**Planetary servo gearbox, size 120, ratio 3:1, with motor adapter**

**Who needs it and why**
- Builders of servo axes whose motor turns too fast and pulls too weakly for direct drive.
- They want a coaxial planetary gearbox that bolts between motor and machine. Motor, brake and encoder are theirs.

**Performance**
- Output torque 115 Nm rated, 184 Nm peak, in both directions. The motor can give 63 Nm; the drive limits it to suit.
- Motor speed up to 6,000 rpm.
- Backlash at the output 0.15° at most.
- Inertia at the input 3.5 kg cm² at most.
- Shaft forces 1,500 N radial at mid shaft and 2,100 N axial toward the motor, together. Output bearings last 30,000 h under both at 100 rpm.

**Motor side**
- Flange 140 mm square and 12.5 mm thick, pilot 130 j6 x 3.5, four M10 screws on a 165 mm circle.
- Plain shaft 24 k6 x 50.

**Machine side**
- Pilot bore 80 H7, four M10 screws on a 100 mm circle, in line with the motor's screws.
- Clamping coupling on a plain shaft 25 h7 x 50 with an M10 centre thread; shaft end 55 mm from the mounting face.
- Some machines use a tubular bracket, 130 mm bore, which surrounds the first 65 mm behind the mounting face.

**Size, mass, environment**
- Motor face to shaft end: 210 mm at most.
- Mass: 7.5 kg at most.
- IP54, -20 to +80 °C, any position, no relubrication.

**Handling**
- The customer fits the motor with hand tools.
- We must be able to change the motor interface without opening the gear room.

**Volume and making**
- 1,000 a year, in batches.
- We are a general precision engineering firm with machining, gear cutting, grinding, presswork and assembly. Regular suppliers cover castings, forgings, extrusions, mouldings, sintered parts, heat and surface treatment, tooth finishing and standard parts.

**Design reasoning**

**What 3:1 does to the gears**

At 184 Nm out, the sun carries 184 / 3 = 61 Nm, and the motor can give 63, so anything that grips the motor shaft must hold 63. The machine mounting has to react the full 184.

With the ring fixed, the ratio is 1 + ring teeth / sun teeth. For 3:1 the ring has twice the sun's teeth and the planets half, so the planets are small. The tubular bracket allows 130 mm. I take a 115 mm body, which leaves 7.5 mm all round, and a 96 mm ring pitch circle. That gives a 48 mm sun and three 24 mm planets, 36 mm off axis.

Module 1.5 would give 16-tooth planets, which undercut at 20°. Module 1 gives 48, 24 and 96 teeth, and 48 + 96 divides by three, so the planets stand evenly. Each mesh carries 61.3 / (3 x 0.024) = 852 N. Over a 21 mm face that is about 41 MPa x 3 for tooth form, or 120 MPa at the root. Contact stress is 474 x √(852 x 3 / (21 x 24 x 2)) = 755 MPa at the sun and 534 MPa at the ring.

Sun and planets therefore get case-hardened 16MnCr5, hobbed, with flanks honed outside after hardening. The ring is a thin tube that would go out of round in a quench. 42CrMo4, tempered before cutting, bears about 750 MPa, so I broach it in that state, have it nitrided, and grind its seats true to the teeth.

**Carrying a 24 mm planet**

A planet's root circle is 21.5 mm. A 12 x 21 mm ball bearing leaves no rim, and slimmer ones carry too little. A 12 x 15 x 20 needle cage running directly on pin and gear leaves 3.2 mm.

Each pin takes 2 x 852 = 1,704 N. A carrier with two cheeks would support it at both ends, but adds bridges, length and inertia. Overhung from one disc, the pin is loaded 11.6 mm from the face: 1,704 x 11.6 / 170 mm³ = 116 MPa, easy for hardened 100Cr6. Its slope of 0.5 mrad makes 0.011 mm across the tooth face, and a honed crown of 0.008 takes most of that. One disc is enough if the planets share evenly. It is 16 mm thick, scalloped between the pins, with the pins pressed in 15 mm deep.

Disc and shaft are one 42CrMo4 forging. Turned from 92 mm bar, the blank would weigh 5.3 kg for a piece of under 1 kg. The 25 mm end sees 16 x 184,000 / (π x 25³) = 60 MPa in torsion at peak.

**A side load outside the bearings**

The radial load acts 30 mm beyond the mounting face. Two deep groove bearings 16 mm apart would put 1,500 x 52.5 / 16 = 4.9 kN on the front one. Two 7007-B angular contact bearings in the same space, back to back, act like supports 56 mm apart and bring that down to 1.9 kN. They also hold the planets square to the ring.

The axial force lands on the front bearing too, with 0.5 kN more from the rear one's slanted contact. Equivalent load is 0.35 x 1.94 + 0.57 x 2.6 = 2.2 kN, and (22 / 2.2)³ is 1,000 million turns. I count on 100,000 h at 100 rpm, to leave something for preload.

The outer rings stand against a 2 mm rib in the output flange. The spacer between the inner rings is picked 0.015 thinner than the rib, which sets the preload. The flange is C45: an aluminium seat would grow 0.045 mm more than the bearing at 80 °C and lose its 0.015 press.

**Gripping a plain motor shaft**

The shaft has no key, so the hub grips it by friction. Three slots turn the hub into a collet, and a slit ring with one M6 12.9 screw closes it. At 16.5 Nm the screw pulls 16.5 kN, of which about 2.5 goes into closing ring and staves. π x 0.12 x 14 kN x 24 mm gives 127 Nm for an ideal hoop. I count on 100 with a degreased shaft, against 63.

The sun could be cut on the hub, but its teeth want a hard case and the staves must spring. So the hub is tempered 42CrMo4, and the sun is pressed and keyed on. One 6007 bearing carries the hub against a wave washer, with 1 mm of travel for a warm motor shaft. Three holes in the clamp ring balance the screw and slit. About 18 g mm should remain, 7 N at 6,000 rpm.

**Keeping the gear room closed**

If the motor adapter were also the gear cover, every change of motor would open the gears. I put an input plate between them. It holds the input bearing, whose seal closes the room, and the adapter centres on its 80 mm nose. Its 53 mm throat passes the 50 mm sun, so the whole input group goes in and out from the motor side.

The bracket leaves too little room for screw lugs outside the body. Eight M4 tie screws run from the plate through the ring's wall into the flange, with their heads under the adapter. There are 7.5 mm between the ring's 100 mm seat and its outside. A 4.5 mm hole leaves 1.25 inside and 1.75 outside; M5 on the same circle would leave 0.75 inside. At 2.2 Nm the screws clamp with about 22 kN, good for 22 x 0.12 x 53.5 = 141 Nm by friction. That is short of 184, so two spring pins cross each of the ring's joints, at 1.7 kN each if they carry everything at the flange.

The adapter is 6061-T6 for mass, and ends at the plate's face: a skirt round the plate would weigh 0.47 kg and carry nothing. The plate is C45, like the flange, for the cold and heat in the check below. The plate is turned from bar, with nose, bearing seat and spigot in one chucking. The adapter is milled from a block and turned. A casting would need the same faces cut, and its tooling would serve only one motor flange. A hole in the adapter's side, closed by an M10 x 1 taper plug, lets a 5 mm hex key reach the clamp screw.

There are no cables or hoses. Bearings, cages, circlips, wave washer, spacer, shim, key, spring pins, plug and screws are bought.

**Putting it together**

Pins, rear bearing, spacer and planets go on the carrier, and that group is pressed into the flange. The front bearing, ground shim and circlip follow from the output side. Then come ring, grease, plate and tie screws, with sealant on both spigots. The input group, built aside, goes in from the motor side and is held by a circlip. Clamp ring, adapter and plug finish it, with sealant between adapter and plate, where the seam lies open. Four motor screws are run in loosely for shipping.

To fit a motor, the customer removes plug and motor screws, turns the clamp screw to the hole, seats and bolts the motor, tightens the clamp and refits the plug. The clamp must never be tightened without a shaft in it.

**Check against the brief**

- Torque 115 Nm rated, 184 peak: not shown yet. The stresses above assume even load sharing, which is still open (last paragraph); endurance to be tested.
- 6,000 rpm: the planets turn at 8,000 on their pins. Heating to be tested.
- Backlash: met on paper at nominal tooth thickness. Each mesh has 0.05 and the needles up to 0.025 of play, so 0.075 / 36 = 0.12°, against 0.15°. The tolerance on tooth thickness must be set to fit the 0.019 mm left. Every unit is measured.
- Inertia: estimated at 2.9 kg cm² against 3.5 with the hub as drawn; to be tested.
- Bearing life: met at 100 rpm; 30,000 h are asked and I count on 100,000. At 2,000 rpm under both full forces it would be a twentieth of that.
- Motor and machine interfaces: met, with a 130 G7 recess 4 mm deep, a 24 F6 bore, an 80 h7 pilot, M10 threads in line on 165 and 100 mm circles, and a 25 h7 x 50 shaft ending 55 mm out. The collar behind the 25 mm shaft stands 1 mm proud of the pilot, so a coupling clears the housing.
- Tubular bracket: met, 115 mm diameter for 99 mm behind the mounting face, against 130 and 65.
- Length: met, 186.5 mm against 210; 209 with the loose shipping screws.
- Mass: met on paper. Volumes add up to 6.9 kg before grease, against 7.5. The steel input plate is 1.07 kg of that, where aluminium would be 0.37. A skirt on the adapter would add 0.47 and bring the sum to 7.4, too near to call met. The whole gearbox must still be weighed.
- IP54: to be tested. Temperature: to be tested. The steel plate grows and shrinks with the steel ring and the input bearing, so it keeps its 0.02 press in the one and its 0.02 of play round the other. At -20 °C an aluminium spigot would shrink 0.05 more than the ring and lose its press, and an aluminium bearing seat would close by 0.03, so the input bearing might stick there. At 80 °C the same seat would be 0.065 loose. The adapter is aluminium, and at 80 °C it outgrows the plate's nose by 80 x 60 x 0.000012 = 0.058, which turns its 0.02 press into 0.038 of play. Its four screws clamp with about 35 kN, and 35 x 0.12 = 4.2 kN of friction then holds it, against 63 / 0.05 = 1,260 N from the motor's torque.
- Any position, no relubrication: sealed and greased for life; grease life to be tested.
- Hand tools: met, with 5 and 8 mm hex keys and a torque wrench.
- Closed gear room: met for another motor flange. Missed for a thicker motor shaft, which needs another hub, and changing that opens the room. The hub must be bored for the thickest shaft we mean to offer, with slit bushings for thinner ones, and its grip and inertia worked out again. This hub is not in the model that follows yet, and holds up its release.
- Volume: met; no process here needs more than 1,000 a year.

The weak spot is load sharing. No gear floats, so the planets share evenly only as far as the pieces are accurate. They have 0.056 to 0.075 mm of tangential freedom, and the worst stack of errors can use all of it; I expect about 0.025 in practice. An even share bends a pin by only 1,704 x 11.6³ / (3 x 206,000 x 1,018) = 0.004, so such an error can load one planet far above the others, and the pins' press opens at 95 / 58 = 1.6 shares. Before release the sharing must be worked out; if a planet can take more than that, the sun must float, or pin holes and teeth be held closer. I also measure drag on every unit after running in.

design.py (build123d, millimetres) builds the pieces and their assembly, and ends with product, the parts list, where each made piece names the folder of its shop programs. Its other words: bodies: what moves as one, the first standing still; joins: how the copies of a body hold; joints: a tree, each at 0 in the pose drawn; flexible: thin and springy; couples: gears, screws, belts and cables; order: each copy with the way it comes from, and how far; show: about six seconds of the product at work; stands: false if it is held, hung or bolted down; mounted: what a wall, door or bench holds; planet: wheels on a carrier; part_of: the larger machine; yearly: how many are made in a year; spec: the ratings, loads, sizes and flows of such a product. Part 1 of 2:

FILE: design.py
"""Planetary servo gearbox, frame size 120, ratio 3:1, with an adapter for a 140 mm motor flange.

Every coaxial piece is built along its own z, which points from the motor to the output.
"""
from math import acos, cos, degrees, pi, radians, sin, tan

from build123d import *


# ---- General
BODY_D = 115
LEAD_IN = 0.5  # chamfer on spigots, seats and bores
BURR = 0.3  # broken edge
SLIP = 0.04  # off a seat that slides into its bore
QUENCH_R = 0.5  # inside corners of hardened pieces
RELIEF_W, RELIEF_DEPTH = 2, 0.3  # wheel run-out at ground shoulders
PITCH = {3: 0.5, 4: 0.7, 6: 1, 8: 1.25, 10: 1.5}  # ISO coarse threads
CLEARANCE = {3: 3.4, 4: 4.5, 8: 9}
DRILL_POINT = 140
CENTRE_ANGLE = 60

# ---- Gearing: ratio = 1 + 96 / 48
MODULE, PRESSURE_ANGLE = 1, 20
SUN_TEETH, PLANET_TEETH = 48, 24
RING_TEETH = SUN_TEETH + 2 * PLANET_TEETH
RATIO = 1 + RING_TEETH / SUN_TEETH
PLANETS, FIRST_PLANET = 3, 90
ORBIT_R = MODULE * (SUN_TEETH + PLANET_TEETH) / 2
THINNING = 0.025  # off each tooth: 0.05 in a mesh; with the needles' play 0.10 degree at the output, 0.12 at most
CROWN = 0.008  # honed into the flanks of sun and planets, for the pins' bending; the teeth are drawn straight
DEDENDUM = 1.25 * MODULE
SUN_TIP_D, PLANET_TIP_D = MODULE * (SUN_TEETH + 2), MODULE * (PLANET_TEETH + 2)
RING_TIP_D = MODULE * (RING_TEETH - 1.8)  # tips shortened to clear the planets' roots

# ---- Bought parts
BEARING_BORE, BEARING_D, BEARING_W = 35, 62, 14  # 6007-2RS C3 at the input, and 7007-B-2RS at the output
BEARING_INNER_D, BEARING_SEAL_D, SEAL_SINK = 44, 54, 0.6
BEARING_SEAT_D = BEARING_BORE + 0.01  # k5
# The output pair has 40 degrees of contact and stands back to back, so that it bears like two supports 56 apart.
# Under 1500 N at mid shaft the front one takes 1900 N, and the planets shift by 0.01.
THIN_SIDE_D = 57  # inside the outer ring's thin face, which looks away from the other bearing
PRELOAD = 0.015  # the spacer is picked this much thinner than the flange's rib: about 900 N
CAGE_BORE, CAGE_D, CAGE_W = 12, 15, 20  # needle cage K12x15x20
SHIM_BORE, SHIM_D, SHIM_T = 35.1, 45, 1  # DIN 988; the shim is ground to fill its gap while a press holds the inner rings on the spacer
WAVE_D, WAVE_BORE, WAVE_T, WAVE_FREE, WAVES = 61, 51, 0.5, 3.5, 3
WAVE_GAP = 1.5  # about 60 N, and 1 of travel for a warm motor shaft
WAVE_BITE = 0.2  # the washer is drawn this much higher than its gap, not at its free height
KEY_W, KEY_H, KEY_L, KEY_SINK, KEY_RISE = 8, 7, 18, 4, 3.3  # DIN 6885 A
# DIN 471 and DIN 472: groove diameter, groove width, thickness, depth at the back, depth at the lugs, plier holes
CIRCLIPS = {12: (11.5, 1.1, 1, 1.8, 3.3, 1.7), 25: (23.9, 1.3, 1.2, 3, 4.4, 2),
            35: (33, 1.6, 1.5, 3.9, 5.6, 2.5), 62: (65, 2.15, 2, 5.5, 7.3, 2.5)}
BORE_GROOVE_D, BORE_GROOVE_W, BORE_CLIP_T = CIRCLIPS[BEARING_D][:3]
# ISO 4762: head diameter, key size
CAP_HEADS = {3: (5.5, 2.5), 4: (7, 3), 6: (10, 5), 8: (13, 6), 10: (16, 8)}

# ---- Motor adapter; its face takes an IEC 60072 FF165 motor flange, 140 square: pilot 130, four M10 on a 165 circle
ADAPTER_W, ADAPTER_CORNER_D, ADAPTER_EDGE = 140, 185, 1
MOTOR_PILOT_D, MOTOR_PILOT_DEPTH = 130, 4
MOTOR_RECESS_D = MOTOR_PILOT_D + 0.03  # G7, for the motor's j6 pilot
RECESS_D, RECESS_DEPTH = 129, 5.5
CLAMP_ROOM_D, X_SEAM = 75, 28.5
REGISTER_D, NOSE_L, NOSE_ROOM = 80, 4, 0.2  # H7, true to the recess: it centres the adapter on the input plate's nose
ADAPTER_L = X_SEAM + NOSE_L
MOTOR_CIRCLE, MOTOR_THREAD, MOTOR_THREAD_DEPTH = 165, 10, 22
MOTOR_SCREW_L, MOTOR_FLANGE_T = 30, 12.5  # the screws are left loose, and stand off by the thickness of the motor's flange
CORNER_ANGLE = 45
ADAPTER_CIRCLE, ADAPTER_THREAD, ADAPTER_SCREW_L = 100, 8, 30  # 14 Nm, with thread locker
COUNTERBORE_D, ADAPTER_SCREW_SEAT = 14, 16
PLUG_THREAD, PLUG_PITCH, PLUG_L, PLUG_KEY, PLUG_MOUTH_D = 10, 1, 8, 5, 11  # DIN 906: its taper seals and locks it, and is drawn straight
PLUG_R = 17
PLUG_THREAD_DEPTH, PLUG_WAY = 10, 42

# ---- Tie screws and spring pins; the pins carry the 184 Nm reaction, and yield to the spigots, which centre
TIE_CIRCLE, TIE_THREAD, TIE_SCREW_L, TIES = 107, 4, 60, 8  # 2.2 Nm, with thread locker
TIE_ANGLE, TIE_THREAD_DEPTH = 180 / TIES, 10
SPRING_PIN_D, SPRING_PIN_L, SPRING_PIN_WALL, SPRING_PIN_ANGLE = 4, 12, 0.8, 12  # ISO 8752, in drilled holes
SPRING_PIN_BITE = 0.03  # a pin is drawn this much over its hole, not at its free 4.5
SPRING_PIN_SINK, SPRING_PIN_ROOM = 6, 7  # into the piece that takes it first, and into its mate
ADAPTER_SPRING_PIN_R, ADAPTER_SPRING_PIN_ANGLE, ADAPTER_SPRING_PIN_D = 45, 10, 4.5  # this one only clocks the adapter, which slips off it

# ---- Input plate
PLATE_L, PLATE_RIM_T = 25, 9
PLATE_D = BODY_D
NOSE_D = REGISTER_D + 0.02  # n6, a light press that the adapter's screws draw home: the motor stands within 0.02 of the bearing's axis
PLATE_BORE = BEARING_D + 0.02  # H7: the input bearing slides against its wave washer
SPIGOT_D, SPIGOT_L = 100, 4
SPIGOT_FIT_D = SPIGOT_D + 0.02  # n6 in the ring's H6 seats: plate and flange are pressed in, and have no play
PLATE_ROOM_DEPTH = 4.5  # the clamp's room ends early, to leave a lip for the bearing's circlip
PLATE_BEARING_Z, PLATE_THROAT_D, PLATE_SHOULDER_T = 9, 53, 1.5
PLATE_THREAD_DEPTH = 16
NOTCH_R, NOTCH_W = 52, 16  # room for two tie screws' heads between the lugs

# ---- Ring gear
RING_L = 43
RING_SEAT_DEPTH = SPIGOT_L + 0.5

# ---- Output flange; pilot 80 h7 and a 100 circle as IEC 60072 FT100, with four M10
FLANGE_L, FLANGE_EDGE, PILOT_D, PILOT_H = 31, 0.8, 80, 4
MOUNT_CIRCLE, MOUNT_THREAD, MOUNT_THREAD_DEPTH = 100, 10, 16
DISC_ROOM_D, DISC_ROOM_DEPTH = 94, 1.5
FLANGE_BORE = BEARING_D - 0.015  # M7, a light press fit for both output bearings
RIB_D, RIB_W = 56, 2  # both outer rings bear on it
POCKET_R, POCKET_W, POCKET_ARC, POCKET_FLOOR = 41, 11, 58, 26  # lightening pockets

# ---- Carrier shaft; plain 25 h7 end for a clamping coupling
SHAFT_D, SHAFT_REACH, SHAFT_L, SHAFT_FILLET, SHAFT_EDGE = 25, 55, 50, 1, 0.8
TIP_THREAD, TIP_THREAD_DEPTH, TIP_CENTRE_D = 10, 22, 14.9  # DIN 332 centre thread, without its guard chamfer
DISC_D, DISC_T, SHOULDER_D, SHOULDER_H = 92, 16, 40, 1
SUN_ROOM_D, SUN_ROOM_DEPTH, CORE_D, CORE_DEPTH = 52, 1, 20, 37
SCALLOP_R, SCALLOP_AT = 48, 72

# ---- Planets and their pins
PLANET_W, PLANET_FLOAT = 21, 0.2
PLANET_BORE = CAGE_D + 0.01  # G6; on the h5 pin the needles have 0.006 to 0.025 of play
PIN_D, PIN_END = CAGE_BORE - 0.004, 1.3  # h5 from end to end, as the needles' race
# The pin is pressed down to the floor of an S6 hole. The fit presses with 95 MPa at least, and peak torque takes 58 off its mouth.
PIN_HOLE_D, PIN_SINK, PIN_VENT_D = CAGE_BORE - 0.03, 15, 8
WASHER_D, WASHER_BORE, WASHER_T = 19, 12.2, 1
PIN_CLIP_Z = PIN_END + CIRCLIPS[CAGE_BORE][1]
PIN_L = PIN_CLIP_Z + 2 * WASHER_T + PLANET_W + PLANET_FLOAT + PIN_SINK

# ---- Sun gear
SUN_W, SUN_BOSS_L, SUN_BORE = 23, 6, 25
SUN_L = SUN_BOSS_L + SUN_W
SUN_RECESS_D, SUN_RECESS_DEPTH = 40, 7
KEY_ANGLE = 0  # the keyway's empty ends lie opposite the clamp screw's counterbore, for balance

# ---- Input hub; it takes an IEC 60072 shaft end 24 k6 x 50
MOTOR_SHAFT_D = 24
HUB_BORE, HUB_BORE_DEPTH = MOTOR_SHAFT_D + 0.025, 47  # F6
SLEEVE_D, SLEEVE_L = 27, 9  # as far as it stands out of the clamp ring
HUB_NECK_D, HUB_CONE_L, HUB_COLLAR_W = 29, 2, 3
HUB_STEP_BACK, HUB_END, HUB_CENTRE_D = 0.2, 2.2, 5
JOURNAL_D = SUN_BORE + 0.03  # pressed into the sun
KEYWAY_W = KEY_W - 0.03  # P9, tight on the key
SLOTS, SLOT_W, SLOT_L = 3, 3, 22  # a collet of three staves from the ring's face on; the mouth stays whole and keeps them round

# ---- Clamp ring; at 16.5 Nm its 12.9 screw holds 100 to 130 Nm on the smallest shaft, degreased. It is tightened only with a motor in place.
CLAMP_D, CLAMP_BORE, SLIT_W = 48, SLEEVE_D, 2
CLAMP_MOUTH_D, CLAMP_MOUTH_DEPTH = 28, 1.5  # the ring presses only on the staves, and not on the hub's mouth
CLAMP_SCREW_R, CLAMP_SCREW_Z = 17.5, 7.5  # the screw passes 1 clear of the hub
CLAMP_W = 2 * CLAMP_SCREW_Z
CLAMP_THREAD, CLAMP_SCREW_L, CLAMP_SCREW_SEAT = 6, 20, 8
CLAMP_CLEARANCE, CLAMP_COUNTERBORE_D = 6.4, 11
# The stop screw seats in the ring, with thread locker; its tip stands in a hole of the hub, 0.5 short of the motor's shaft,
# and keeps the slack ring within 0.2 of its place, with its slit over a slot
STOP_THREAD, STOP_SCREW_L, STOP_SEAT_R, STOP_COUNTERBORE_D = 3, 6, 18.5, 6
BALANCE_R, BALANCE_D, BALANCE_ANGLES = 18, 5, (66, 114, 138)
BALANCE_DEPTHS = 13, 13, 2

# ---- Stations, from the motor face
X_HUB = 5
X_CLAMP = X_HUB + SLEEVE_L
X_PLUG = X_CLAMP + CLAMP_SCREW_Z
X_INPUT_BEARING = ADAPTER_L + PLATE_BEARING_Z
X_SUN = X_INPUT_BEARING + BEARING_W
X_RING = ADAPTER_L + PLATE_L
X_FLANGE = X_RING + RING_L
X_MOUNT = X_FLANGE + FLANGE_L
X_TIP = X_MOUNT + SHAFT_REACH
X_REAR_BEARING = X_FLANGE + DISC_ROOM_DEPTH
X_RIB = X_REAR_BEARING + BEARING_W
X_FRONT_BEARING = X_RIB + RIB_W
X_SHIM = X_FRONT_BEARING + BEARING_W
X_CARRIER = X_REAR_BEARING - SHOULDER_H - DISC_T
X_PIN = X_CARRIER + PIN_SINK - PIN_L
X_PLANET = X_CARRIER - WASHER_T - PLANET_FLOAT / 2 - PLANET_W
AXIS_HEIGHT = ADAPTER_W / 2

# ---- Sizes that follow
CARRIER_L = X_TIP - X_CARRIER
CARRIER_SEAT_Z, CARRIER_COLLAR_Z = DISC_T + SHOULDER_H, CARRIER_L - SHAFT_L
CARRIER_GROOVE_Z = X_SHIM + SHIM_T + CIRCLIPS[BEARING_BORE][2] - CIRCLIPS[BEARING_BORE][1] - X_CARRIER
HUB_SEAT_Z = X_INPUT_BEARING - X_HUB
HUB_JOURNAL_Z = HUB_SEAT_Z + BEARING_W - HUB_STEP_BACK
HUB_CLIP_Z = X_SUN + SUN_L - SUN_RECESS_DEPTH - X_HUB
HUB_L = HUB_CLIP_Z + CIRCLIPS[SUN_BORE][1] + HUB_END
HUB_KEY_Z = (HUB_JOURNAL_Z + RELIEF_W + HUB_CLIP_Z) / 2
HUB_SLOT_Z, HUB_STOP_Z = SLEEVE_L + SLOT_L / 2, SLEEVE_L + CLAMP_SCREW_Z
RIB_Z = X_RIB - X_FLANGE
REGISTER_Z = X_SEAM - NOSE_ROOM
PLATE_SHOULDER_Z = PLATE_BEARING_Z + BEARING_W + WAVE_GAP
PLATE_FLOOR_Z = PLATE_SHOULDER_Z + PLATE_SHOULDER_T

# ---- Turned outlines, from the motor side: (diameter, z) or (diameter, z, chamfer)
ADAPTER_MOTOR_SIDE = [(MOTOR_RECESS_D, 0, LEAD_IN), (MOTOR_RECESS_D, MOTOR_PILOT_DEPTH), (RECESS_D, MOTOR_PILOT_DEPTH),
                      (RECESS_D, RECESS_DEPTH), (CLAMP_ROOM_D, RECESS_DEPTH, BURR)]
ADAPTER_GEAR_SIDE = [(CLAMP_ROOM_D, REGISTER_Z), (REGISTER_D, REGISTER_Z), (REGISTER_D, ADAPTER_L, LEAD_IN)]

PLATE_OUTSIDE = [(NOSE_D, -NOSE_L, LEAD_IN), (NOSE_D, 0), (PLATE_D, 0, FLANGE_EDGE), (PLATE_D, PLATE_L, BURR), (SPIGOT_FIT_D, PLATE_L),
                 (SPIGOT_FIT_D, PLATE_L + SPIGOT_L, LEAD_IN)]
PLATE_INSIDE = [(CLAMP_ROOM_D, -NOSE_L, BURR), (CLAMP_ROOM_D, PLATE_ROOM_DEPTH), (PLATE_BORE, PLATE_ROOM_DEPTH, LEAD_IN), (PLATE_BORE, PLATE_SHOULDER_Z),
                (PLATE_THROAT_D, PLATE_SHOULDER_Z), (PLATE_THROAT_D, PLATE_FLOOR_Z, BURR), (DISC_ROOM_D, PLATE_FLOOR_Z), (DISC_ROOM_D, PLATE_L + SPIGOT_L, BURR)]

RING_OUTSIDE = [(BODY_D, 0, BURR), (BODY_D, RING_L, BURR)]
RING_INSIDE = [(SPIGOT_D, 0, LEAD_IN), (SPIGOT_D, RING_SEAT_DEPTH), (RING_TIP_D, RING_SEAT_DEPTH, LEAD_IN),
               (RING_TIP_D, RING_L - RING_SEAT_DEPTH, LEAD_IN), (SPIGOT_D, RING_L - RING_SEAT_DEPTH), (SPIGOT_D, RING_L, LEAD_IN)]

FLANGE_OUTSIDE = [(SPIGOT_FIT_D, -SPIGOT_L, LEAD_IN), (SPIGOT_FIT_D, 0), (BODY_D, 0, BURR), (BODY_D, FLANGE_L, FLANGE_EDGE),
                  (PILOT_D, FLANGE_L), (PILOT_D, FLANGE_L + PILOT_H, LEAD_IN)]
FLANGE_INSIDE = [(DISC_ROOM_D, -SPIGOT_L, BURR), (DISC_ROOM_D, DISC_ROOM_DEPTH), (FLANGE_BORE, DISC_ROOM_DEPTH, LEAD_IN), (FLANGE_BORE, RIB_Z),
                 (RIB_D, RIB_Z, BURR), (RIB_D, RIB_Z + RIB_W), (FLANGE_BORE, RIB_Z + RIB_W), (FLANGE_BORE, FLANGE_L + PILOT_H, LEAD_IN)]

CARRIER_OUTSIDE = [(DISC_D, 0, LEAD_IN), (DISC_D, DISC_T, LEAD_IN), (SHOULDER_D, DISC_T), (SHOULDER_D, CARRIER_SEAT_Z), (BEARING_SEAT_D, CARRIER_SEAT_Z),
                   (BEARING_SEAT_D, CARRIER_COLLAR_Z, LEAD_IN), (SHAFT_D, CARRIER_COLLAR_Z), (SHAFT_D, CARRIER_L, SHAFT_EDGE)]
CARRIER_INSIDE = [(SUN_ROOM_D, 0), (SUN_ROOM_D, SUN_ROOM_DEPTH), (CORE_D, SUN_ROOM_DEPTH, LEAD_IN)]

HUB_OUTSIDE = [(SLEEVE_D - SLIP, 0, BURR), (SLEEVE_D - SLIP, SLEEVE_L + CLAMP_W),
               (HUB_NECK_D, SLEEVE_L + CLAMP_W), (HUB_NECK_D, HUB_SEAT_Z - HUB_COLLAR_W - HUB_CONE_L), (SHOULDER_D, HUB_SEAT_Z - HUB_COLLAR_W),
               (SHOULDER_D, HUB_SEAT_Z, BURR), (BEARING_SEAT_D, HUB_SEAT_Z), (BEARING_SEAT_D, HUB_JOURNAL_Z, LEAD_IN),
               (JOURNAL_D, HUB_JOURNAL_Z), (JOURNAL_D, HUB_L, LEAD_IN)]
HUB_INSIDE = [(HUB_BORE, 0, BURR), (HUB_BORE, HUB_BORE_DEPTH), (0, HUB_BORE_DEPTH)]

SUN_OUTSIDE = [(SHOULDER_D, 0, BURR), (SHOULDER_D, SUN_BOSS_L), (SUN_TIP_D, SUN_BOSS_L, LEAD_IN), (SUN_TIP_D, SUN_L, LEAD_IN)]
SUN_INSIDE = [(SUN_BORE, 0, LEAD_IN), (SUN_BORE, SUN_L - SUN_RECESS_DEPTH), (SUN_RECESS_D, SUN_L - SUN_RECESS_DEPTH), (SUN_RECESS_D, SUN_L, BURR)]
SUN_FILLETS = [(SHOULDER_D, SUN_BOSS_L, QUENCH_R), (SUN_RECESS_D, SUN_L - SUN_RECESS_DEPTH, QUENCH_R)]

PLANET_OUTSIDE = [(PLANET_TIP_D, 0, LEAD_IN), (PLANET_TIP_D, PLANET_W, LEAD_IN)]
PLANET_INSIDE = [(PLANET_BORE, 0, BURR), (PLANET_BORE, PLANET_W, BURR)]

PIN_OUTSIDE = [(PIN_D, 0, BURR), (PIN_D, PIN_L, LEAD_IN)]

CLAMP_OUTSIDE = [(CLAMP_D, 0, BURR), (CLAMP_D, CLAMP_W, BURR)]
CLAMP_INSIDE = [(CLAMP_MOUTH_D, 0, BURR), (CLAMP_MOUTH_D, CLAMP_MOUTH_DEPTH), (CLAMP_BORE, CLAMP_MOUTH_DEPTH), (CLAMP_BORE, CLAMP_W, BURR)]

# ---- Grooves: (diameter at the root, z of the flank on the motor side, width)
PLATE_GROOVE = (BORE_GROOVE_D, PLATE_BEARING_Z - BORE_CLIP_T, BORE_GROOVE_W)
CARRIER_RELIEF = (BEARING_BORE - 2 * RELIEF_DEPTH, CARRIER_SEAT_Z, RELIEF_W)
CARRIER_GROOVE = (CIRCLIPS[BEARING_BORE][0], CARRIER_GROOVE_Z, CIRCLIPS[BEARING_BORE][1])
HUB_RELIEFS = [(BEARING_BORE - 2 * RELIEF_DEPTH, HUB_SEAT_Z, RELIEF_W), (SUN_BORE - 2 * RELIEF_DEPTH, HUB_JOURNAL_Z, RELIEF_W)]
HUB_BORE_RELIEF = (MOTOR_SHAFT_D + 2 * RELIEF_DEPTH, HUB_BORE_DEPTH - RELIEF_W, RELIEF_W)
HUB_GROOVE = (CIRCLIPS[SUN_BORE][0], HUB_CLIP_Z, CIRCLIPS[SUN_BORE][1])
PIN_GROOVE = (CIRCLIPS[CAGE_BORE][0], PIN_END, CIRCLIPS[CAGE_BORE][1])


def polar(r, angle):
    return r * cos(radians(angle)), r * sin(radians(angle))


def circle_of(d, count, first=0):
    return [polar(d / 2, first + 360 * k / count) for k in range(count)]


# ---- Hole patterns
MOTOR_HOLES = circle_of(MOTOR_CIRCLE, 4, CORNER_ANGLE)
ADAPTER_HOLES = circle_of(ADAPTER_CIRCLE, 4)
MOUNT_HOLES = circle_of(MOUNT_CIRCLE, 4, CORNER_ANGLE)
TIE_HOLES = circle_of(TIE_CIRCLE, TIES, TIE_ANGLE)
PLATE_SPRING_PIN_HOLES = circle_of(TIE_CIRCLE, 2, SPRING_PIN_ANGLE)
FLANGE_SPRING_PIN_HOLES = circle_of(TIE_CIRCLE, 2, -SPRING_PIN_ANGLE)  # so the ring fits either way round
ADAPTER_SPRING_PIN_HOLES = [polar(ADAPTER_SPRING_PIN_R, ADAPTER_SPRING_PIN_ANGLE)]
PIN_HOLES = circle_of(2 * ORBIT_R, PLANETS, FIRST_PLANET)
BALANCE_HOLES = [polar(BALANCE_R, angle) for angle in BALANCE_ANGLES]
SLOT_ANGLES = [-90 + 360 * k / SLOTS for k in range(SLOTS)]


def chamfered(corners):
    """The points (diameter, z) of a turned outline, with its chamfers cut."""
    points = []
    for k, (d, z, *size) in enumerate(corners):
        if not size:
            points.append((d, z))
            continue
        for d2, z2, *_ in (corners[k - 1], corners[(k + 1) % len(corners)]):
            step = Vector((d2 - d) / 2, z2 - z).normalized() * size[0]
            points.append((d + 2 * step.X, z + step.Y))
    return points


def half_section(outside, inside=()):
    """The sketch that is revolved for a turned piece."""
    inside = inside or [(0, outside[0][1]), (0, outside[-1][1])]
    with BuildSketch(Plane.XZ, mode=Mode.PRIVATE) as sketch:
        with BuildLine():
            Polyline([(d / 2, z) for d, z in chamfered([*outside, *reversed(inside)])], close=True)
        make_face()
    return sketch.sketch


def groove_section(groove, open_d):
    root_d, z, width = groove
    return half_section([(root_d, z), (root_d, z + width)], [(open_d, z), (open_d, z + width)])


def round_edge(part, d, z):
    return part.edges().sort_by_distance((0, d / 2, z))[0]


def tap_drill(thread, pitch=0):
    return round(thread - (pitch or PITCH[thread]) + 0.01, 1)


def tap_drill_depth(thread, depth):
    return round(depth + 3 * PITCH[thread])


def point_length(d, angle=DRILL_POINT):
    return d / 2 / tan(radians(angle / 2))


def tapped(thread, depth, mouth_d=0, mouth_angle=90, through=0, pitch=0):
    """A countersunk tapped hole, down from z = 0; its tap drill ends in a point, or runs on to the depth "through"."""
    mouth_d, core = mouth_d or thread + 2 * BURR, tap_drill(thread, pitch)
    end = through or tap_drill_depth(thread, depth)
    with BuildPart(mode=Mode.PRIVATE) as hole:
        revolve(half_section([(mouth_d, 0), (thread, -point_length(mouth_d - thread, mouth_angle)), (thread, -depth), (core, -depth),
                              (core, -end), (0, -end - point_length(core))], [(0, 0)]), Axis.Z)
    return hole.part


def pin_hole(d, depth):
    """A drilled blind hole with a lead-in, down from z = 0."""
    with BuildPart(mode=Mode.PRIVATE) as hole:
        revolve(half_section([(d + 2 * BURR, 0), (d, -BURR), (d, -depth), (0, -depth - point_length(d))], [(0, 0)]), Axis.Z)
    return hole.part


def on_front(z, points):
    """Places on a face that looks toward the output."""
    return [Location((x, y, z)) for x, y in points]


def on_back(z, points):
    """Places on a face that looks toward the motor."""
    return [Location((x, y, z), (180, 0, 0)) for x, y in points]


def flank(teeth, from_r, to_r, thinning, count=5):
    """Points (radius, angle from the tooth's middle) along an involute flank."""
    pitch_r, alpha = MODULE * teeth / 2, radians(PRESSURE_ANGLE)
    base_r = pitch_r * cos(alpha)
    at_base = (pi * MODULE / 2 - thinning) / (2 * pitch_r) + tan(alpha) - alpha
    from_r = max(from_r, base_r)
    radii = [from_r + (to_r - from_r) * k / (count - 1) for k in range(count)]
    return [(r, degrees(at_base - tan(acos(base_r / r)) + acos(base_r / r))) for r in radii]


def outer_gap(teeth):
    """The gap beside the tooth on +x of a hobbed wheel."""
    pitch_r, pitch = MODULE * teeth / 2, 360 / teeth
    points = flank(teeth, pitch_r - 0.9 * MODULE, pitch_r + 1.1 * MODULE, THINNING)
    near, far = [polar(r, a) for r, a in points], [polar(r, pitch - a) for r, a in points]
    with BuildSketch(mode=Mode.PRIVATE) as gap:
        with BuildLine():
            Spline(near)
            ThreePointArc(near[0], polar(pitch_r - DEDENDUM, pitch / 2), far[0])
            Spline(far)
            Line(near[-1], far[-1])
        make_face()
    return gap.sketch


# A gap of the ring is shaped like a thickened outer tooth.
RING_FLANK = flank(RING_TEETH, RING_TIP_D / 2 - 0.1, MODULE * (RING_TEETH / 2 + 1.05), -THINNING, 3)
RING_ROOT_R = MODULE * RING_TEETH / 2 + DEDENDUM


def ring_gap():
    """The gap beside the ring's tooth on +x."""
    middle = 180 / RING_TEETH
    near, far = [polar(r, middle - a) for r, a in RING_FLANK], [polar(r, middle + a) for r, a in RING_FLANK]
    with BuildSketch(mode=Mode.PRIVATE) as gap:
        with BuildLine():
            ThreePointArc(near)
            ThreePointArc(near[-1], polar(RING_ROOT_R, middle), far[-1])
            ThreePointArc(far)
            Line(near[0], far[0])
        make_face()
    return gap.sketch


def make_motor_adapter():
    with BuildPart() as adapter:
        with BuildSketch():
            Rectangle(ADAPTER_W, ADAPTER_W)
            Circle(ADAPTER_CORNER_D / 2, mode=Mode.INTERSECT)
        extrude(amount=ADAPTER_L)
        ends = adapter.faces().filter_by(Plane.XY)
        chamfer(ends.edges(), ADAPTER_EDGE)
        room = chamfered([(ADAPTER_W, 0), *ADAPTER_MOTOR_SIDE, *ADAPTER_GEAR_SIDE, (ADAPTER_W, ADAPTER_L)])[1:-1]
        revolve(half_section(room), Axis.Z, mode=Mode.SUBTRACT)
        with Locations(on_back(0, MOTOR_HOLES)):
            add(tapped(MOTOR_THREAD, MOTOR_THREAD_DEPTH), mode=Mode.SUBTRACT)
        with Locations(on_back(RECESS_DEPTH, ADAPTER_HOLES)):
            CounterBoreHole(CLEARANCE[ADAPTER_THREAD] / 2, COUNTERBORE_D / 2, ADAPTER_SCREW_SEAT - RECESS_DEPTH, ADAPTER_L - RECESS_DEPTH)
        with Locations(on_front(ADAPTER_L, ADAPTER_SPRING_PIN_HOLES)):
            add(pin_hole(ADAPTER_SPRING_PIN_D, SPRING_PIN_ROOM), mode=Mode.SUBTRACT)
        # The hex key's way to the clamp screw
        with Locations(Location((-ADAPTER_W / 2, -PLUG_R, X_PLUG), (0, -90, 0))):
            add(tapped(PLUG_THREAD, PLUG_THREAD_DEPTH, PLUG_MOUTH_D, through=PLUG_WAY, pitch=PLUG_PITCH), mode=Mode.SUBTRACT)
    return adapter.part


def make_input_plate():
    with BuildPart() as plate:
        revolve(half_section(PLATE_OUTSIDE, PLATE_INSIDE), Axis.Z)
        revolve(groove_section(PLATE_GROOVE, PLATE_THROAT_D), Axis.Z, mode=Mode.SUBTRACT)
        with BuildSketch() as notch:
            with BuildLine():
                arc = CenterArc((0, 0), NOTCH_R, TIE_ANGLE, 360 / TIES, mode=Mode.PRIVATE)
            SlotArc(arc, NOTCH_W)
            with PolarLocations(NOTCH_R + NOTCH_W / 2, 2, TIE_ANGLE, 2 * 360 / TIES):
                Rectangle(NOTCH_W, NOTCH_W)
        with BuildSketch():
            with PolarLocations(0, 4):
                add(notch.sketch)
        extrude(amount=PLATE_L - PLATE_RIM_T, mode=Mode.SUBTRACT)
        with Locations(on_front(PLATE_L, TIE_HOLES)):
            Hole(CLEARANCE[TIE_THREAD] / 2)
        with Locations(on_back(0, ADAPTER_HOLES)):
            add(tapped(ADAPTER_THREAD, PLATE_THREAD_DEPTH), mode=Mode.SUBTRACT)
        with Locations(on_back(0, ADAPTER_SPRING_PIN_HOLES)):
            add(pin_hole(SPRING_PIN_D, SPRING_PIN_SINK), mode=Mode.SUBTRACT)
        with Locations(on_front(PLATE_L, PLATE_SPRING_PIN_HOLES)):
            add(pin_hole(SPRING_PIN_D, SPRING_PIN_ROOM), mode=Mode.SUBTRACT)
    return plate.part


def make_ring_gear():
    with BuildPart() as ring:
        revolve(half_section(RING_OUTSIDE, RING_INSIDE), Axis.Z)
        gap = ring_gap()
        with BuildSketch():  # broached, not shaped; tempered steel that is never quenched, and is sent out to be nitrided
            with PolarLocations(0, RING_TEETH):
                add(gap)
        extrude(amount=RING_L, mode=Mode.SUBTRACT)
        with Locations(TIE_HOLES):
            Hole(CLEARANCE[TIE_THREAD] / 2)
        with Locations(on_back(0, PLATE_SPRING_PIN_HOLES) + on_front(RING_L, FLANGE_SPRING_PIN_HOLES)):
            add(pin_hole(SPRING_PIN_D, SPRING_PIN_SINK), mode=Mode.SUBTRACT)
    return ring.part


def make_output_flange():
    with BuildPart() as flange:
        revolve(half_section(FLANGE_OUTSIDE, FLANGE_INSIDE), Axis.Z)
        with BuildSketch(Plane.XY.offset(DISC_ROOM_DEPTH)):
            with BuildLine():
                arc = CenterArc((0, 0), POCKET_R, -POCKET_ARC / 2, POCKET_ARC, mode=Mode.PRIVATE)
            with PolarLocations(0, 4):
                SlotArc(arc, POCKET_W)
        extrude(amount=POCKET_FLOOR - DISC_ROOM_DEPTH, mode=Mode.SUBTRACT)
        with Locations(on_back(0, TIE_HOLES)):
            add(tapped(TIE_THREAD, TIE_THREAD_DEPTH), mode=Mode.SUBTRACT)
        with Locations(on_back(0, FLANGE_SPRING_PIN_HOLES)):
            add(pin_hole(SPRING_PIN_D, SPRING_PIN_ROOM), mode=Mode.SUBTRACT)
        with Locations(on_front(FLANGE_L, MOUNT_HOLES)):
            add(tapped(MOUNT_THREAD, MOUNT_THREAD_DEPTH), mode=Mode.SUBTRACT)
    return flange.part


def make_carrier_shaft():
    with BuildPart() as carrier:
        revolve(half_section([*CARRIER_OUTSIDE, (0, CARRIER_L)], [*CARRIER_INSIDE, (CORE_D, CORE_DEPTH), (0, CORE_DEPTH + point_length(CORE_D))]), Axis.Z)
        fillet(round_edge(carrier, SHAFT_D, CARRIER_COLLAR_Z), SHAFT_FILLET)
        for groove in (CARRIER_RELIEF, CARRIER_GROOVE):
            revolve(groove_section(groove, SHOULDER_D), Axis.Z, mode=Mode.SUBTRACT)
        with BuildSketch():
            with PolarLocations(SCALLOP_AT, PLANETS, FIRST_PLANET + 180):
                Circle(SCALLOP_R)
        extrude(amount=DISC_T, mode=Mode.SUBTRACT)
        with Locations(on_back(0, PIN_HOLES)):
            CounterSinkHole(PIN_HOLE_D / 2, PIN_HOLE_D / 2 + BURR, PIN_SINK, 90)
            Hole(PIN_VENT_D / 2, DISC_T)
        with Locations((0, 0, CARRIER_L)):
            add(tapped(TIP_THREAD, TIP_THREAD_DEPTH, TIP_CENTRE_D, CENTRE_ANGLE), mode=Mode.SUBTRACT)
    return carrier.part


def make_planet_pin():
    with BuildPart() as pin:
        revolve(half_section(PIN_OUTSIDE), Axis.Z)
        revolve(groove_section(PIN_GROOVE, CAGE_D), Axis.Z, mode=Mode.SUBTRACT)
    return pin.part


def make_thrust_washer():
    with BuildPart() as washer:
        with BuildSketch():
            Circle(WASHER_D / 2)
            Circle(WASHER_BORE / 2, mode=Mode.SUBTRACT)
        extrude(amount=WASHER_T)
    return washer.part


def make_planet_gear():
    with BuildPart() as planet:
        revolve(half_section(PLANET_OUTSIDE, PLANET_INSIDE), Axis.Z)
        gap = outer_gap(PLANET_TEETH)
        with BuildSketch():  # the shop's grinder can't finish teeth, so the hardened flanks are sent out to be honed
            with PolarLocations(0, PLANET_TEETH):
                add(gap)
        extrude(amount=PLANET_W, mode=Mode.SUBTRACT)
    return planet.part


def make_sun_gear():
    with BuildPart() as sun:
        revolve(half_section(SUN_OUTSIDE, SUN_INSIDE), Axis.Z)
        fillet([round_edge(sun, d, z) for d, z, _ in SUN_FILLETS], QUENCH_R)
        gap = outer_gap(SUN_TEETH)
        with BuildSketch():  # the shop's grinder can't finish teeth, so the hardened flanks are sent out to be honed
            with PolarLocations(0, SUN_TEETH):
                add(gap)
        extrude(amount=SUN_L, mode=Mode.SUBTRACT)
        with BuildSketch():
            RectangleRounded(SUN_BORE / 2 + KEY_RISE, KEY_W, QUENCH_R, align=(Align.MIN, Align.CENTER))
        extrude(amount=SUN_L, mode=Mode.SUBTRACT)
    return sun.part


KEYWAY = Plane((*polar(SUN_BORE / 2 - KEY_SINK, KEY_ANGLE), HUB_KEY_Z), x_dir=(0, 0, 1), z_dir=(*polar(1, KEY_ANGLE), 0))


def make_input_hub():
    with BuildPart() as hub:
        centre = [(0, HUB_L - point_length(HUB_CENTRE_D, CENTRE_ANGLE)), (HUB_CENTRE_D, HUB_L)]
        revolve(half_section(HUB_OUTSIDE, HUB_INSIDE + centre), Axis.Z)
        for groove in (*HUB_RELIEFS, HUB_GROOVE):
            revolve(groove_section(groove, SHOULDER_D), Axis.Z, mode=Mode.SUBTRACT)
        revolve(groove_section(HUB_BORE_RELIEF, 0), Axis.Z, mode=Mode.SUBTRACT)
        with BuildSketch(KEYWAY):
            SlotOverall(KEY_L, KEYWAY_W)
        extrude(amount=KEY_H, mode=Mode.SUBTRACT)
        with BuildSketch([Plane((0, 0, HUB_SLOT_Z), x_dir=(0, 0, 1), z_dir=(*polar(1, angle), 0)) for angle in SLOT_ANGLES]):
            SlotOverall(SLOT_L, SLOT_W)
        extrude(amount=CLAMP_BORE, mode=Mode.SUBTRACT)
        with BuildSketch(Plane((0, 0, HUB_STOP_Z), z_dir=(0, 1, 0))):
            Circle(CLEARANCE[STOP_THREAD] / 2)
        extrude(amount=CLAMP_BORE, mode=Mode.SUBTRACT)
    return hub.part


CLAMP_SCREW_PLACE = Location((-CLAMP_SCREW_SEAT, -CLAMP_SCREW_R, CLAMP_SCREW_Z), (0, -90, 0))
STOP_SCREW_PLACE = Location((0, STOP_SEAT_R, CLAMP_SCREW_Z), (-90, 0, 0))


def make_clamp_ring():
    with BuildPart() as clamp:
        revolve(half_section(CLAMP_OUTSIDE, CLAMP_INSIDE), Axis.Z)
        for place, depth in zip(on_back(0, BALANCE_HOLES), BALANCE_DEPTHS):
            with Locations(place):
                Hole(BALANCE_D / 2, depth)
        with BuildSketch(Plane(CLAMP_SCREW_PLACE)):
            Circle(CLAMP_COUNTERBORE_D / 2)
        extrude(amount=CLAMP_D / 2, mode=Mode.SUBTRACT)
        with Locations(CLAMP_SCREW_PLACE):
            Hole(CLAMP_CLEARANCE / 2, CLAMP_SCREW_SEAT)
            Hole(CLAMP_THREAD / 2)
        with BuildSketch(Plane(STOP_SCREW_PLACE)):
            Circle(STOP_COUNTERBORE_D / 2)
        extrude(amount=CLAMP_D / 2, mode=Mode.SUBTRACT)
        with Locations(STOP_SCREW_PLACE):
            Hole(STOP_THREAD / 2, STOP_SCREW_L)
        with BuildSketch():
            Rectangle(SLIT_W, CLAMP_D, align=(Align.CENTER, Align.MAX))
        extrude(amount=CLAMP_W, mode=Mode.SUBTRACT)
    return clamp.part


# ---- Bought parts

def make_cap_screw(thread, length):
    head_d, key = CAP_HEADS[thread]
    with BuildPart() as screw:
        revolve(half_section([(thread, -length, min(LEAD_IN, thread / 8)), (thread, 0), (head_d, 0), (head_d, thread, thread / 16)]), Axis.Z)
        with BuildSketch(Plane.XY.offset(thread)):
            RegularPolygon(key / 2, 6, major_radius=False, rotation=30)
        extrude(amount=-0.55 * thread, mode=Mode.SUBTRACT)
    return screw.part


def make_plug():
    with BuildPart() as plug:
        revolve(half_section([(PLUG_THREAD, -PLUG_L, LEAD_IN), (PLUG_THREAD, 0, BURR)]), Axis.Z)
        with BuildSketch():
            RegularPolygon(PLUG_KEY / 2, 6, major_radius=False, rotation=30)
        extrude(amount=-PLUG_L / 2, mode=Mode.SUBTRACT)
    return plug.part


def make_spring_pin():
    d, bore = SPRING_PIN_D + SPRING_PIN_BITE, SPRING_PIN_D - 2 * SPRING_PIN_WALL
    with BuildPart() as pin:
        revolve(half_section([(d, 0, LEAD_IN), (d, SPRING_PIN_L, LEAD_IN)], [(bore, 0), (bore, SPRING_PIN_L)]), Axis.Z)
        Box(SPRING_PIN_D, SPRING_PIN_WALL / 2, SPRING_PIN_L, align=(Align.MIN, Align.CENTER, Align.MIN), mode=Mode.SUBTRACT)
    return pin.part


def make_key():
    with BuildPart() as key:
        with BuildSketch():
            SlotOverall(KEY_L, KEY_W)
        extrude(amount=KEY_H)
        chamfer(key.faces().filter_by(Plane.XY).edges(), BURR)
    return key.part


def make_bearing_inner():
    with BuildPart() as ring:
        revolve(half_section([(BEARING_INNER_D, 0), (BEARING_INNER_D, BEARING_W)], [(BEARING_BORE, 0, LEAD_IN), (BEARING_BORE, BEARING_W, LEAD_IN)]), Axis.Z)
    return ring.part


def make_bearing_outer(far_seal_d=BEARING_SEAL_D):
    """The outer ring with its two seals, which lie below its faces."""
    lip_d, far = BEARING_INNER_D + 0.2, BEARING_W - SEAL_SINK
    with BuildPart() as ring:
        revolve(half_section([(BEARING_D, 0, LEAD_IN), (BEARING_D, BEARING_W, LEAD_IN)],
                             [(BEARING_SEAL_D, 0), (BEARING_SEAL_D, SEAL_SINK), (lip_d, SEAL_SINK), (lip_d, far), (far_seal_d, far), (far_seal_d, BEARING_W)]), Axis.Z)
    return ring.part


def make_plain_ring(bore, d, width):
    with BuildPart() as ring:
        with BuildSketch():
            Circle(d / 2)
            Circle(bore / 2, mode=Mode.SUBTRACT)
        extrude(amount=width)
    return ring.part


def make_shaft_circlip(size):
    groove_d, _, thickness, back, lug, hole = CIRCLIPS[size]
    with BuildPart() as clip:
        with BuildSketch():
            Rectangle(2.3 * lug, groove_d, align=(Align.CENTER, Align.MAX))
            Circle(groove_d / 2 + lug, mode=Mode.INTERSECT)
            with Locations((0, back / 4)):
                Circle(groove_d / 2 + 0.75 * back)
            Circle(groove_d / 2, mode=Mode.SUBTRACT)
            Rectangle(0.3 * lug, groove_d, align=(Align.CENTER, Align.MAX), mode=Mode.SUBTRACT)
            with Locations([(side * 0.65 * lug, -groove_d / 2 - 0.42 * lug) for side in (-1, 1)]):
                Circle(hole / 2, mode=Mode.SUBTRACT)
        extrude(amount=thickness)
    return clip.part


def make_bore_circlip(size):
    groove_d, _, thickness, back, lug, hole = CIRCLIPS[size]
    with BuildPart() as clip:
        with BuildSketch():
            Circle(groove_d / 2)
            with Locations((0, -back / 4)):
                Circle(groove_d / 2 - 0.75 * back, mode=Mode.SUBTRACT)
            with PolarLocations(groove_d / 2 - lug / 2 - 0.2, 2, -110, 80):
                Circle(lug / 2)
                Circle(hole / 2, mode=Mode.SUBTRACT)
            Rectangle(2 * lug, groove_d, align=(Align.CENTER, Align.MAX), mode=Mode.SUBTRACT)
        extrude(amount=thickness)
    return clip.part


def make_wave_washer():
    rise, steps = (WAVE_GAP + WAVE_BITE - WAVE_T) / 2, 8 * WAVES
    with BuildPart() as washer:
        with BuildLine(mode=Mode.PRIVATE):
            rims = [Spline([(*polar(d / 2, 360 * k / steps), rise * (1 - cos(2 * pi * WAVES * k / steps))) for k in range(steps)], periodic=True)
                    for d in (WAVE_BORE, WAVE_D)]
        add(Solid.extrude(Face.make_surface_from_curves(*rims), (0, 0, WAVE_T)))
    return washer.part


def station(x, offset=(0, 0), turn=0):
    """A place on, or parallel to, the main axis, x from the motor face."""
    return Plane((x, offset[0], AXIS_HEIGHT + offset[1]), x_dir=(0, 1, 0), z_dir=(1, 0, 0)).location * Rot(0, 0, turn)

TURNED_ROUND = HEAD_TO_MOTOR = Rot(0, 180, 0)
PLUG_PLACE = station(X_PLUG) * Location((-ADAPTER_W / 2, -PLUG_R, 0), (0, -90, 0))

if __name__ == "__main__":
    planet, pin, washer = make_planet_gear(), make_planet_pin(), make_thrust_washer()
    cage, pin_clip = make_plain_ring(CAGE_BORE, CAGE_D, CAGE_W), make_shaft_circlip(CAGE_BORE)
    output_inner, output_outer, spring_pin = make_bearing_inner(), make_bearing_outer(THIN_SIDE_D), make_spring_pin()
    motor_screw, adapter_screw = make_cap_screw(MOTOR_THREAD, MOTOR_SCREW_L), make_cap_screw(ADAPTER_THREAD, ADAPTER_SCREW_L)
    tie_screw = make_cap_screw(TIE_THREAD, TIE_SCREW_L)
    assembly = Compound(children=[
        station(0) * make_motor_adapter(),  # Motor adapter-1
        station(ADAPTER_L) * make_input_plate(),  # Input plate-1
        station(X_RING) * make_ring_gear(),  # Ring gear-1
        station(X_FLANGE) * make_output_flange(),  # Output flange-1
        station(X_HUB) * make_input_hub(),  # Input hub-1
        station(X_CLAMP) * make_clamp_ring(),  # Clamp ring-1
        station(X_CLAMP) * CLAMP_SCREW_PLACE * make_cap_screw(CLAMP_THREAD, CLAMP_SCREW_L),  # Clamp screw-1
        station(X_CLAMP) * STOP_SCREW_PLACE * make_cap_screw(STOP_THREAD, STOP_SCREW_L),  # Stop screw-1
        station(X_HUB) * KEYWAY.location * make_key(),  # Key-1
        station(X_SUN, turn=KEY_ANGLE) * make_sun_gear(),  # Sun gear-1
        station(X_HUB + HUB_CLIP_Z) * make_shaft_circlip(SUN_BORE),  # Sun circlip-1
        station(X_CARRIER) * make_carrier_shaft(),  # Carrier shaft-1
        *[station(X_PIN, at) * pin for at in PIN_HOLES],  # Planet pin
        *[station(X_PLANET, at, 180 / PLANET_TEETH) * planet for at in PIN_HOLES],  # Planet gear
        *[station(X_PLANET + (PLANET_W - CAGE_W) / 2, at) * cage for at in PIN_HOLES],  # Needle cage
        *[station(x, at) * washer for x in (X_CARRIER - WASHER_T, X_PIN + PIN_CLIP_Z) for at in PIN_HOLES],  # Thrust washer
        *[station(X_PIN + PIN_CLIP_Z - CIRCLIPS[CAGE_BORE][2], at, 90 + 360 * k / PLANETS) * pin_clip for k, at in enumerate(PIN_HOLES)],  # Pin circlip
        station(X_INPUT_BEARING) * make_bearing_inner(),  # Bearing inner ring-1
        station(X_INPUT_BEARING) * make_bearing_outer(),  # Bearing outer ring-1
        *[station(x) * output_inner for x in (X_REAR_BEARING, X_FRONT_BEARING - PRELOAD)],  # Output bearing inner ring
        *[place * output_outer for place in (station(X_RIB) * TURNED_ROUND, station(X_FRONT_BEARING))],  # Output bearing outer ring
        station(X_INPUT_BEARING - BORE_CLIP_T) * make_bore_circlip(BEARING_D),  # Bore circlip-1
        station(X_SUN - WAVE_BITE / 2) * make_wave_washer(),  # Wave washer-1
        station(X_RIB) * make_plain_ring(SHIM_BORE, SHIM_D, RIB_W - PRELOAD),  # Bearing spacer-1
        station(X_SHIM - PRELOAD) * make_plain_ring(SHIM_BORE, SHIM_D, SHIM_T + PRELOAD),  # Shim-1
        station(X_SHIM + SHIM_T) * make_shaft_circlip(BEARING_BORE),  # Shaft circlip-1
        *[station(X_RING + SPRING_PIN_SINK - SPRING_PIN_L, at) * spring_pin for at in PLATE_SPRING_PIN_HOLES],  # Spring pin
        *[station(X_FLANGE - SPRING_PIN_SINK, at) * spring_pin for at in FLANGE_SPRING_PIN_HOLES],  # Spring pin
        station(ADAPTER_L + SPRING_PIN_SINK - SPRING_PIN_L, ADAPTER_SPRING_PIN_HOLES[0]) * spring_pin,  # Spring pin-5
        *[station(X_RING - PLATE_RIM_T, at) * HEAD_TO_MOTOR * tie_screw for at in TIE_HOLES],  # Tie screw
        *[station(ADAPTER_SCREW_SEAT, at) * HEAD_TO_MOTOR * adapter_screw for at in ADAPTER_HOLES],  # Adapter screw
        *[station(-MOTOR_FLANGE_T, at) * HEAD_TO_MOTOR * motor_screw for at in MOTOR_HOLES],  # Motor screw
        PLUG_PLACE * make_plug(),  # Plug-1
    ])


def copies(name, *numbers):
    return [f"{name}-{n}" for n in numbers]


def bearing(name, n):
    return [f"{name} inner ring-{n}", f"{name} outer ring-{n}"]


MOTOR_SIDE, OUTPUT_SIDE, PLUG_SIDE = [-1, 0, 0], [1, 0, 0], [0, -1, 0]
PEAK_NM, MOTOR_PEAK_NM = 184, 63
EACH = range(1, PLANETS + 1)
BEARING_NAME = "deep groove ball bearing 6007-2RS C3 35x62x14"
OUTPUT_BEARING_NAME = "angular contact ball bearing 7007-B-2RS 35x62x14, for universal matching"

product = {
    "name": "Planetary servo gearbox, size 120, ratio 3:1, for a 140 mm motor flange",
    "yearly": 1000,
    "pieces": {
        "Motor adapter": {"folder": "motor_adapter", "material": "aluminium 6061-T6", "finish": "aluminium"},
        "Input plate": {"folder": "input_plate", "material": "steel C45", "finish": "steel"},
        "Ring gear": {"folder": "ring_gear", "material": "alloy steel 42CrMo4", "finish": "blackened steel"},
        "Output flange": {"folder": "output_flange", "material": "steel C45", "finish": "steel"},
        "Carrier shaft": {"folder": "carrier_shaft", "material": "alloy steel 42CrMo4", "finish": "steel"},
        "Planet pin": {"folder": "planet_pin", "material": "bearing steel 100Cr6", "finish": "steel"},
        "Planet gear": {"folder": "planet_gear", "material": "case-hardening steel 16MnCr5", "finish": "steel"},
        "Thrust washer": {"folder": "thrust_washer", "material": "spring steel", "finish": "steel"},
        "Sun gear": {"folder": "sun_gear", "material": "case-hardening steel 16MnCr5", "finish": "steel"},
        "Input hub": {"folder": "input_hub", "material": "alloy steel 42CrMo4", "finish": "steel"},
        "Clamp ring": {"folder": "clamp_ring", "material": "alloy steel 42CrMo4", "finish": "steel"},
        "Bearing inner ring": {"bought": BEARING_NAME, "material": "bearing steel 100Cr6", "finish": "steel", "grams": 55},
        "Bearing outer ring": {"bought": BEARING_NAME, "material": "bearing steel 100Cr6", "finish": "steel", "grams": 100},
        "Output bearing inner ring": {"bought": OUTPUT_BEARING_NAME, "material": "bearing steel 100Cr6", "finish": "steel", "grams": 55},
        "Output bearing outer ring": {"bought": OUTPUT_BEARING_NAME, "material": "bearing steel 100Cr6", "finish": "steel", "grams": 105},
        "Needle cage": {"bought": "needle roller bearing cage K12x15x20", "material": "bearing steel 100Cr6", "finish": "steel", "grams": 5},
        "Bore circlip": {"bought": "circlip DIN 472 62x2", "material": "spring steel", "finish": "blackened steel", "flexible": True},
        "Shaft circlip": {"bought": "circlip DIN 471 35x1.5", "material": "spring steel", "finish": "blackened steel", "flexible": True},
        "Sun circlip": {"bought": "circlip DIN 471 25x1.2", "material": "spring steel", "finish": "blackened steel", "flexible": True},
        "Pin circlip": {"bought": "circlip DIN 471 12x1", "material": "spring steel", "finish": "blackened steel", "flexible": True},
        "Wave washer": {"bought": f"wave spring washer {WAVE_BORE}x{WAVE_D}x{WAVE_T}, free height {WAVE_FREE}", "material": "spring steel", "finish": "blackened steel", "flexible": True},
        "Bearing spacer": {"bought": "shim washer DIN 988 35x45x2", "material": "steel C45", "finish": "steel"},
        "Shim": {"bought": "shim washer DIN 988 35x45x1", "material": "steel C45", "finish": "steel"},
        "Key": {"bought": f"parallel key DIN 6885 A {KEY_W}x{KEY_H}x{KEY_L}", "material": "steel C45", "finish": "steel"},
        "Spring pin": {"bought": f"slotted spring pin ISO 8752 {SPRING_PIN_D}x{SPRING_PIN_L}", "material": "spring steel", "finish": "blackened steel"},
        "Tie screw": {"bought": f"ISO4762 M{TIE_THREAD}x{TIE_SCREW_L}", "finish": "blackened steel"},
        "Clamp screw": {"bought": f"ISO4762 M{CLAMP_THREAD}x{CLAMP_SCREW_L}", "finish": "zinc steel"},  # 12.9, zinc flake
        "Stop screw": {"bought": f"ISO4762 M{STOP_THREAD}x{STOP_SCREW_L}", "finish": "zinc steel"},
        "Adapter screw": {"bought": f"ISO4762 M{ADAPTER_THREAD}x{ADAPTER_SCREW_L}", "finish": "zinc steel"},
        "Motor screw": {"bought": f"ISO4762 M{MOTOR_THREAD}x{MOTOR_SCREW_L}", "finish": "zinc steel"},
        "Plug": {"bought": f"taper screw plug DIN 906 M{PLUG_THREAD}x{PLUG_PITCH}", "material": "steel C45", "finish": "zinc steel",
                 "threads": [{"male": True, "d": PLUG_THREAD, "pitch": PLUG_PITCH, "from": [0, 0, 0], "to": [0, 0, -PLUG_L]}]},
    },
    "bodies": {
        "housing": ["Output flange-1", "Ring gear-1", "Input plate-1", "Motor adapter-1"],
        "input": ["Input hub-1", "Clamp ring-1", "Clamp screw-1", "Stop screw-1", "Key-1", "Sun gear-1", "Sun circlip-1", "Bearing inner ring-1"],
        "carrier": ["Carrier shaft-1", *copies("Planet pin", *EACH), *copies("Pin circlip", *EACH), *copies("Thrust washer", *range(1, 2 * PLANETS + 1)),
                    *copies("Output bearing inner ring", 1, 2), "Bearing spacer-1", "Shim-1", "Shaft circlip-1"],
        **{f"planet {n}": [f"Planet gear-{n}", f"Needle cage-{n}"] for n in EACH},
    },
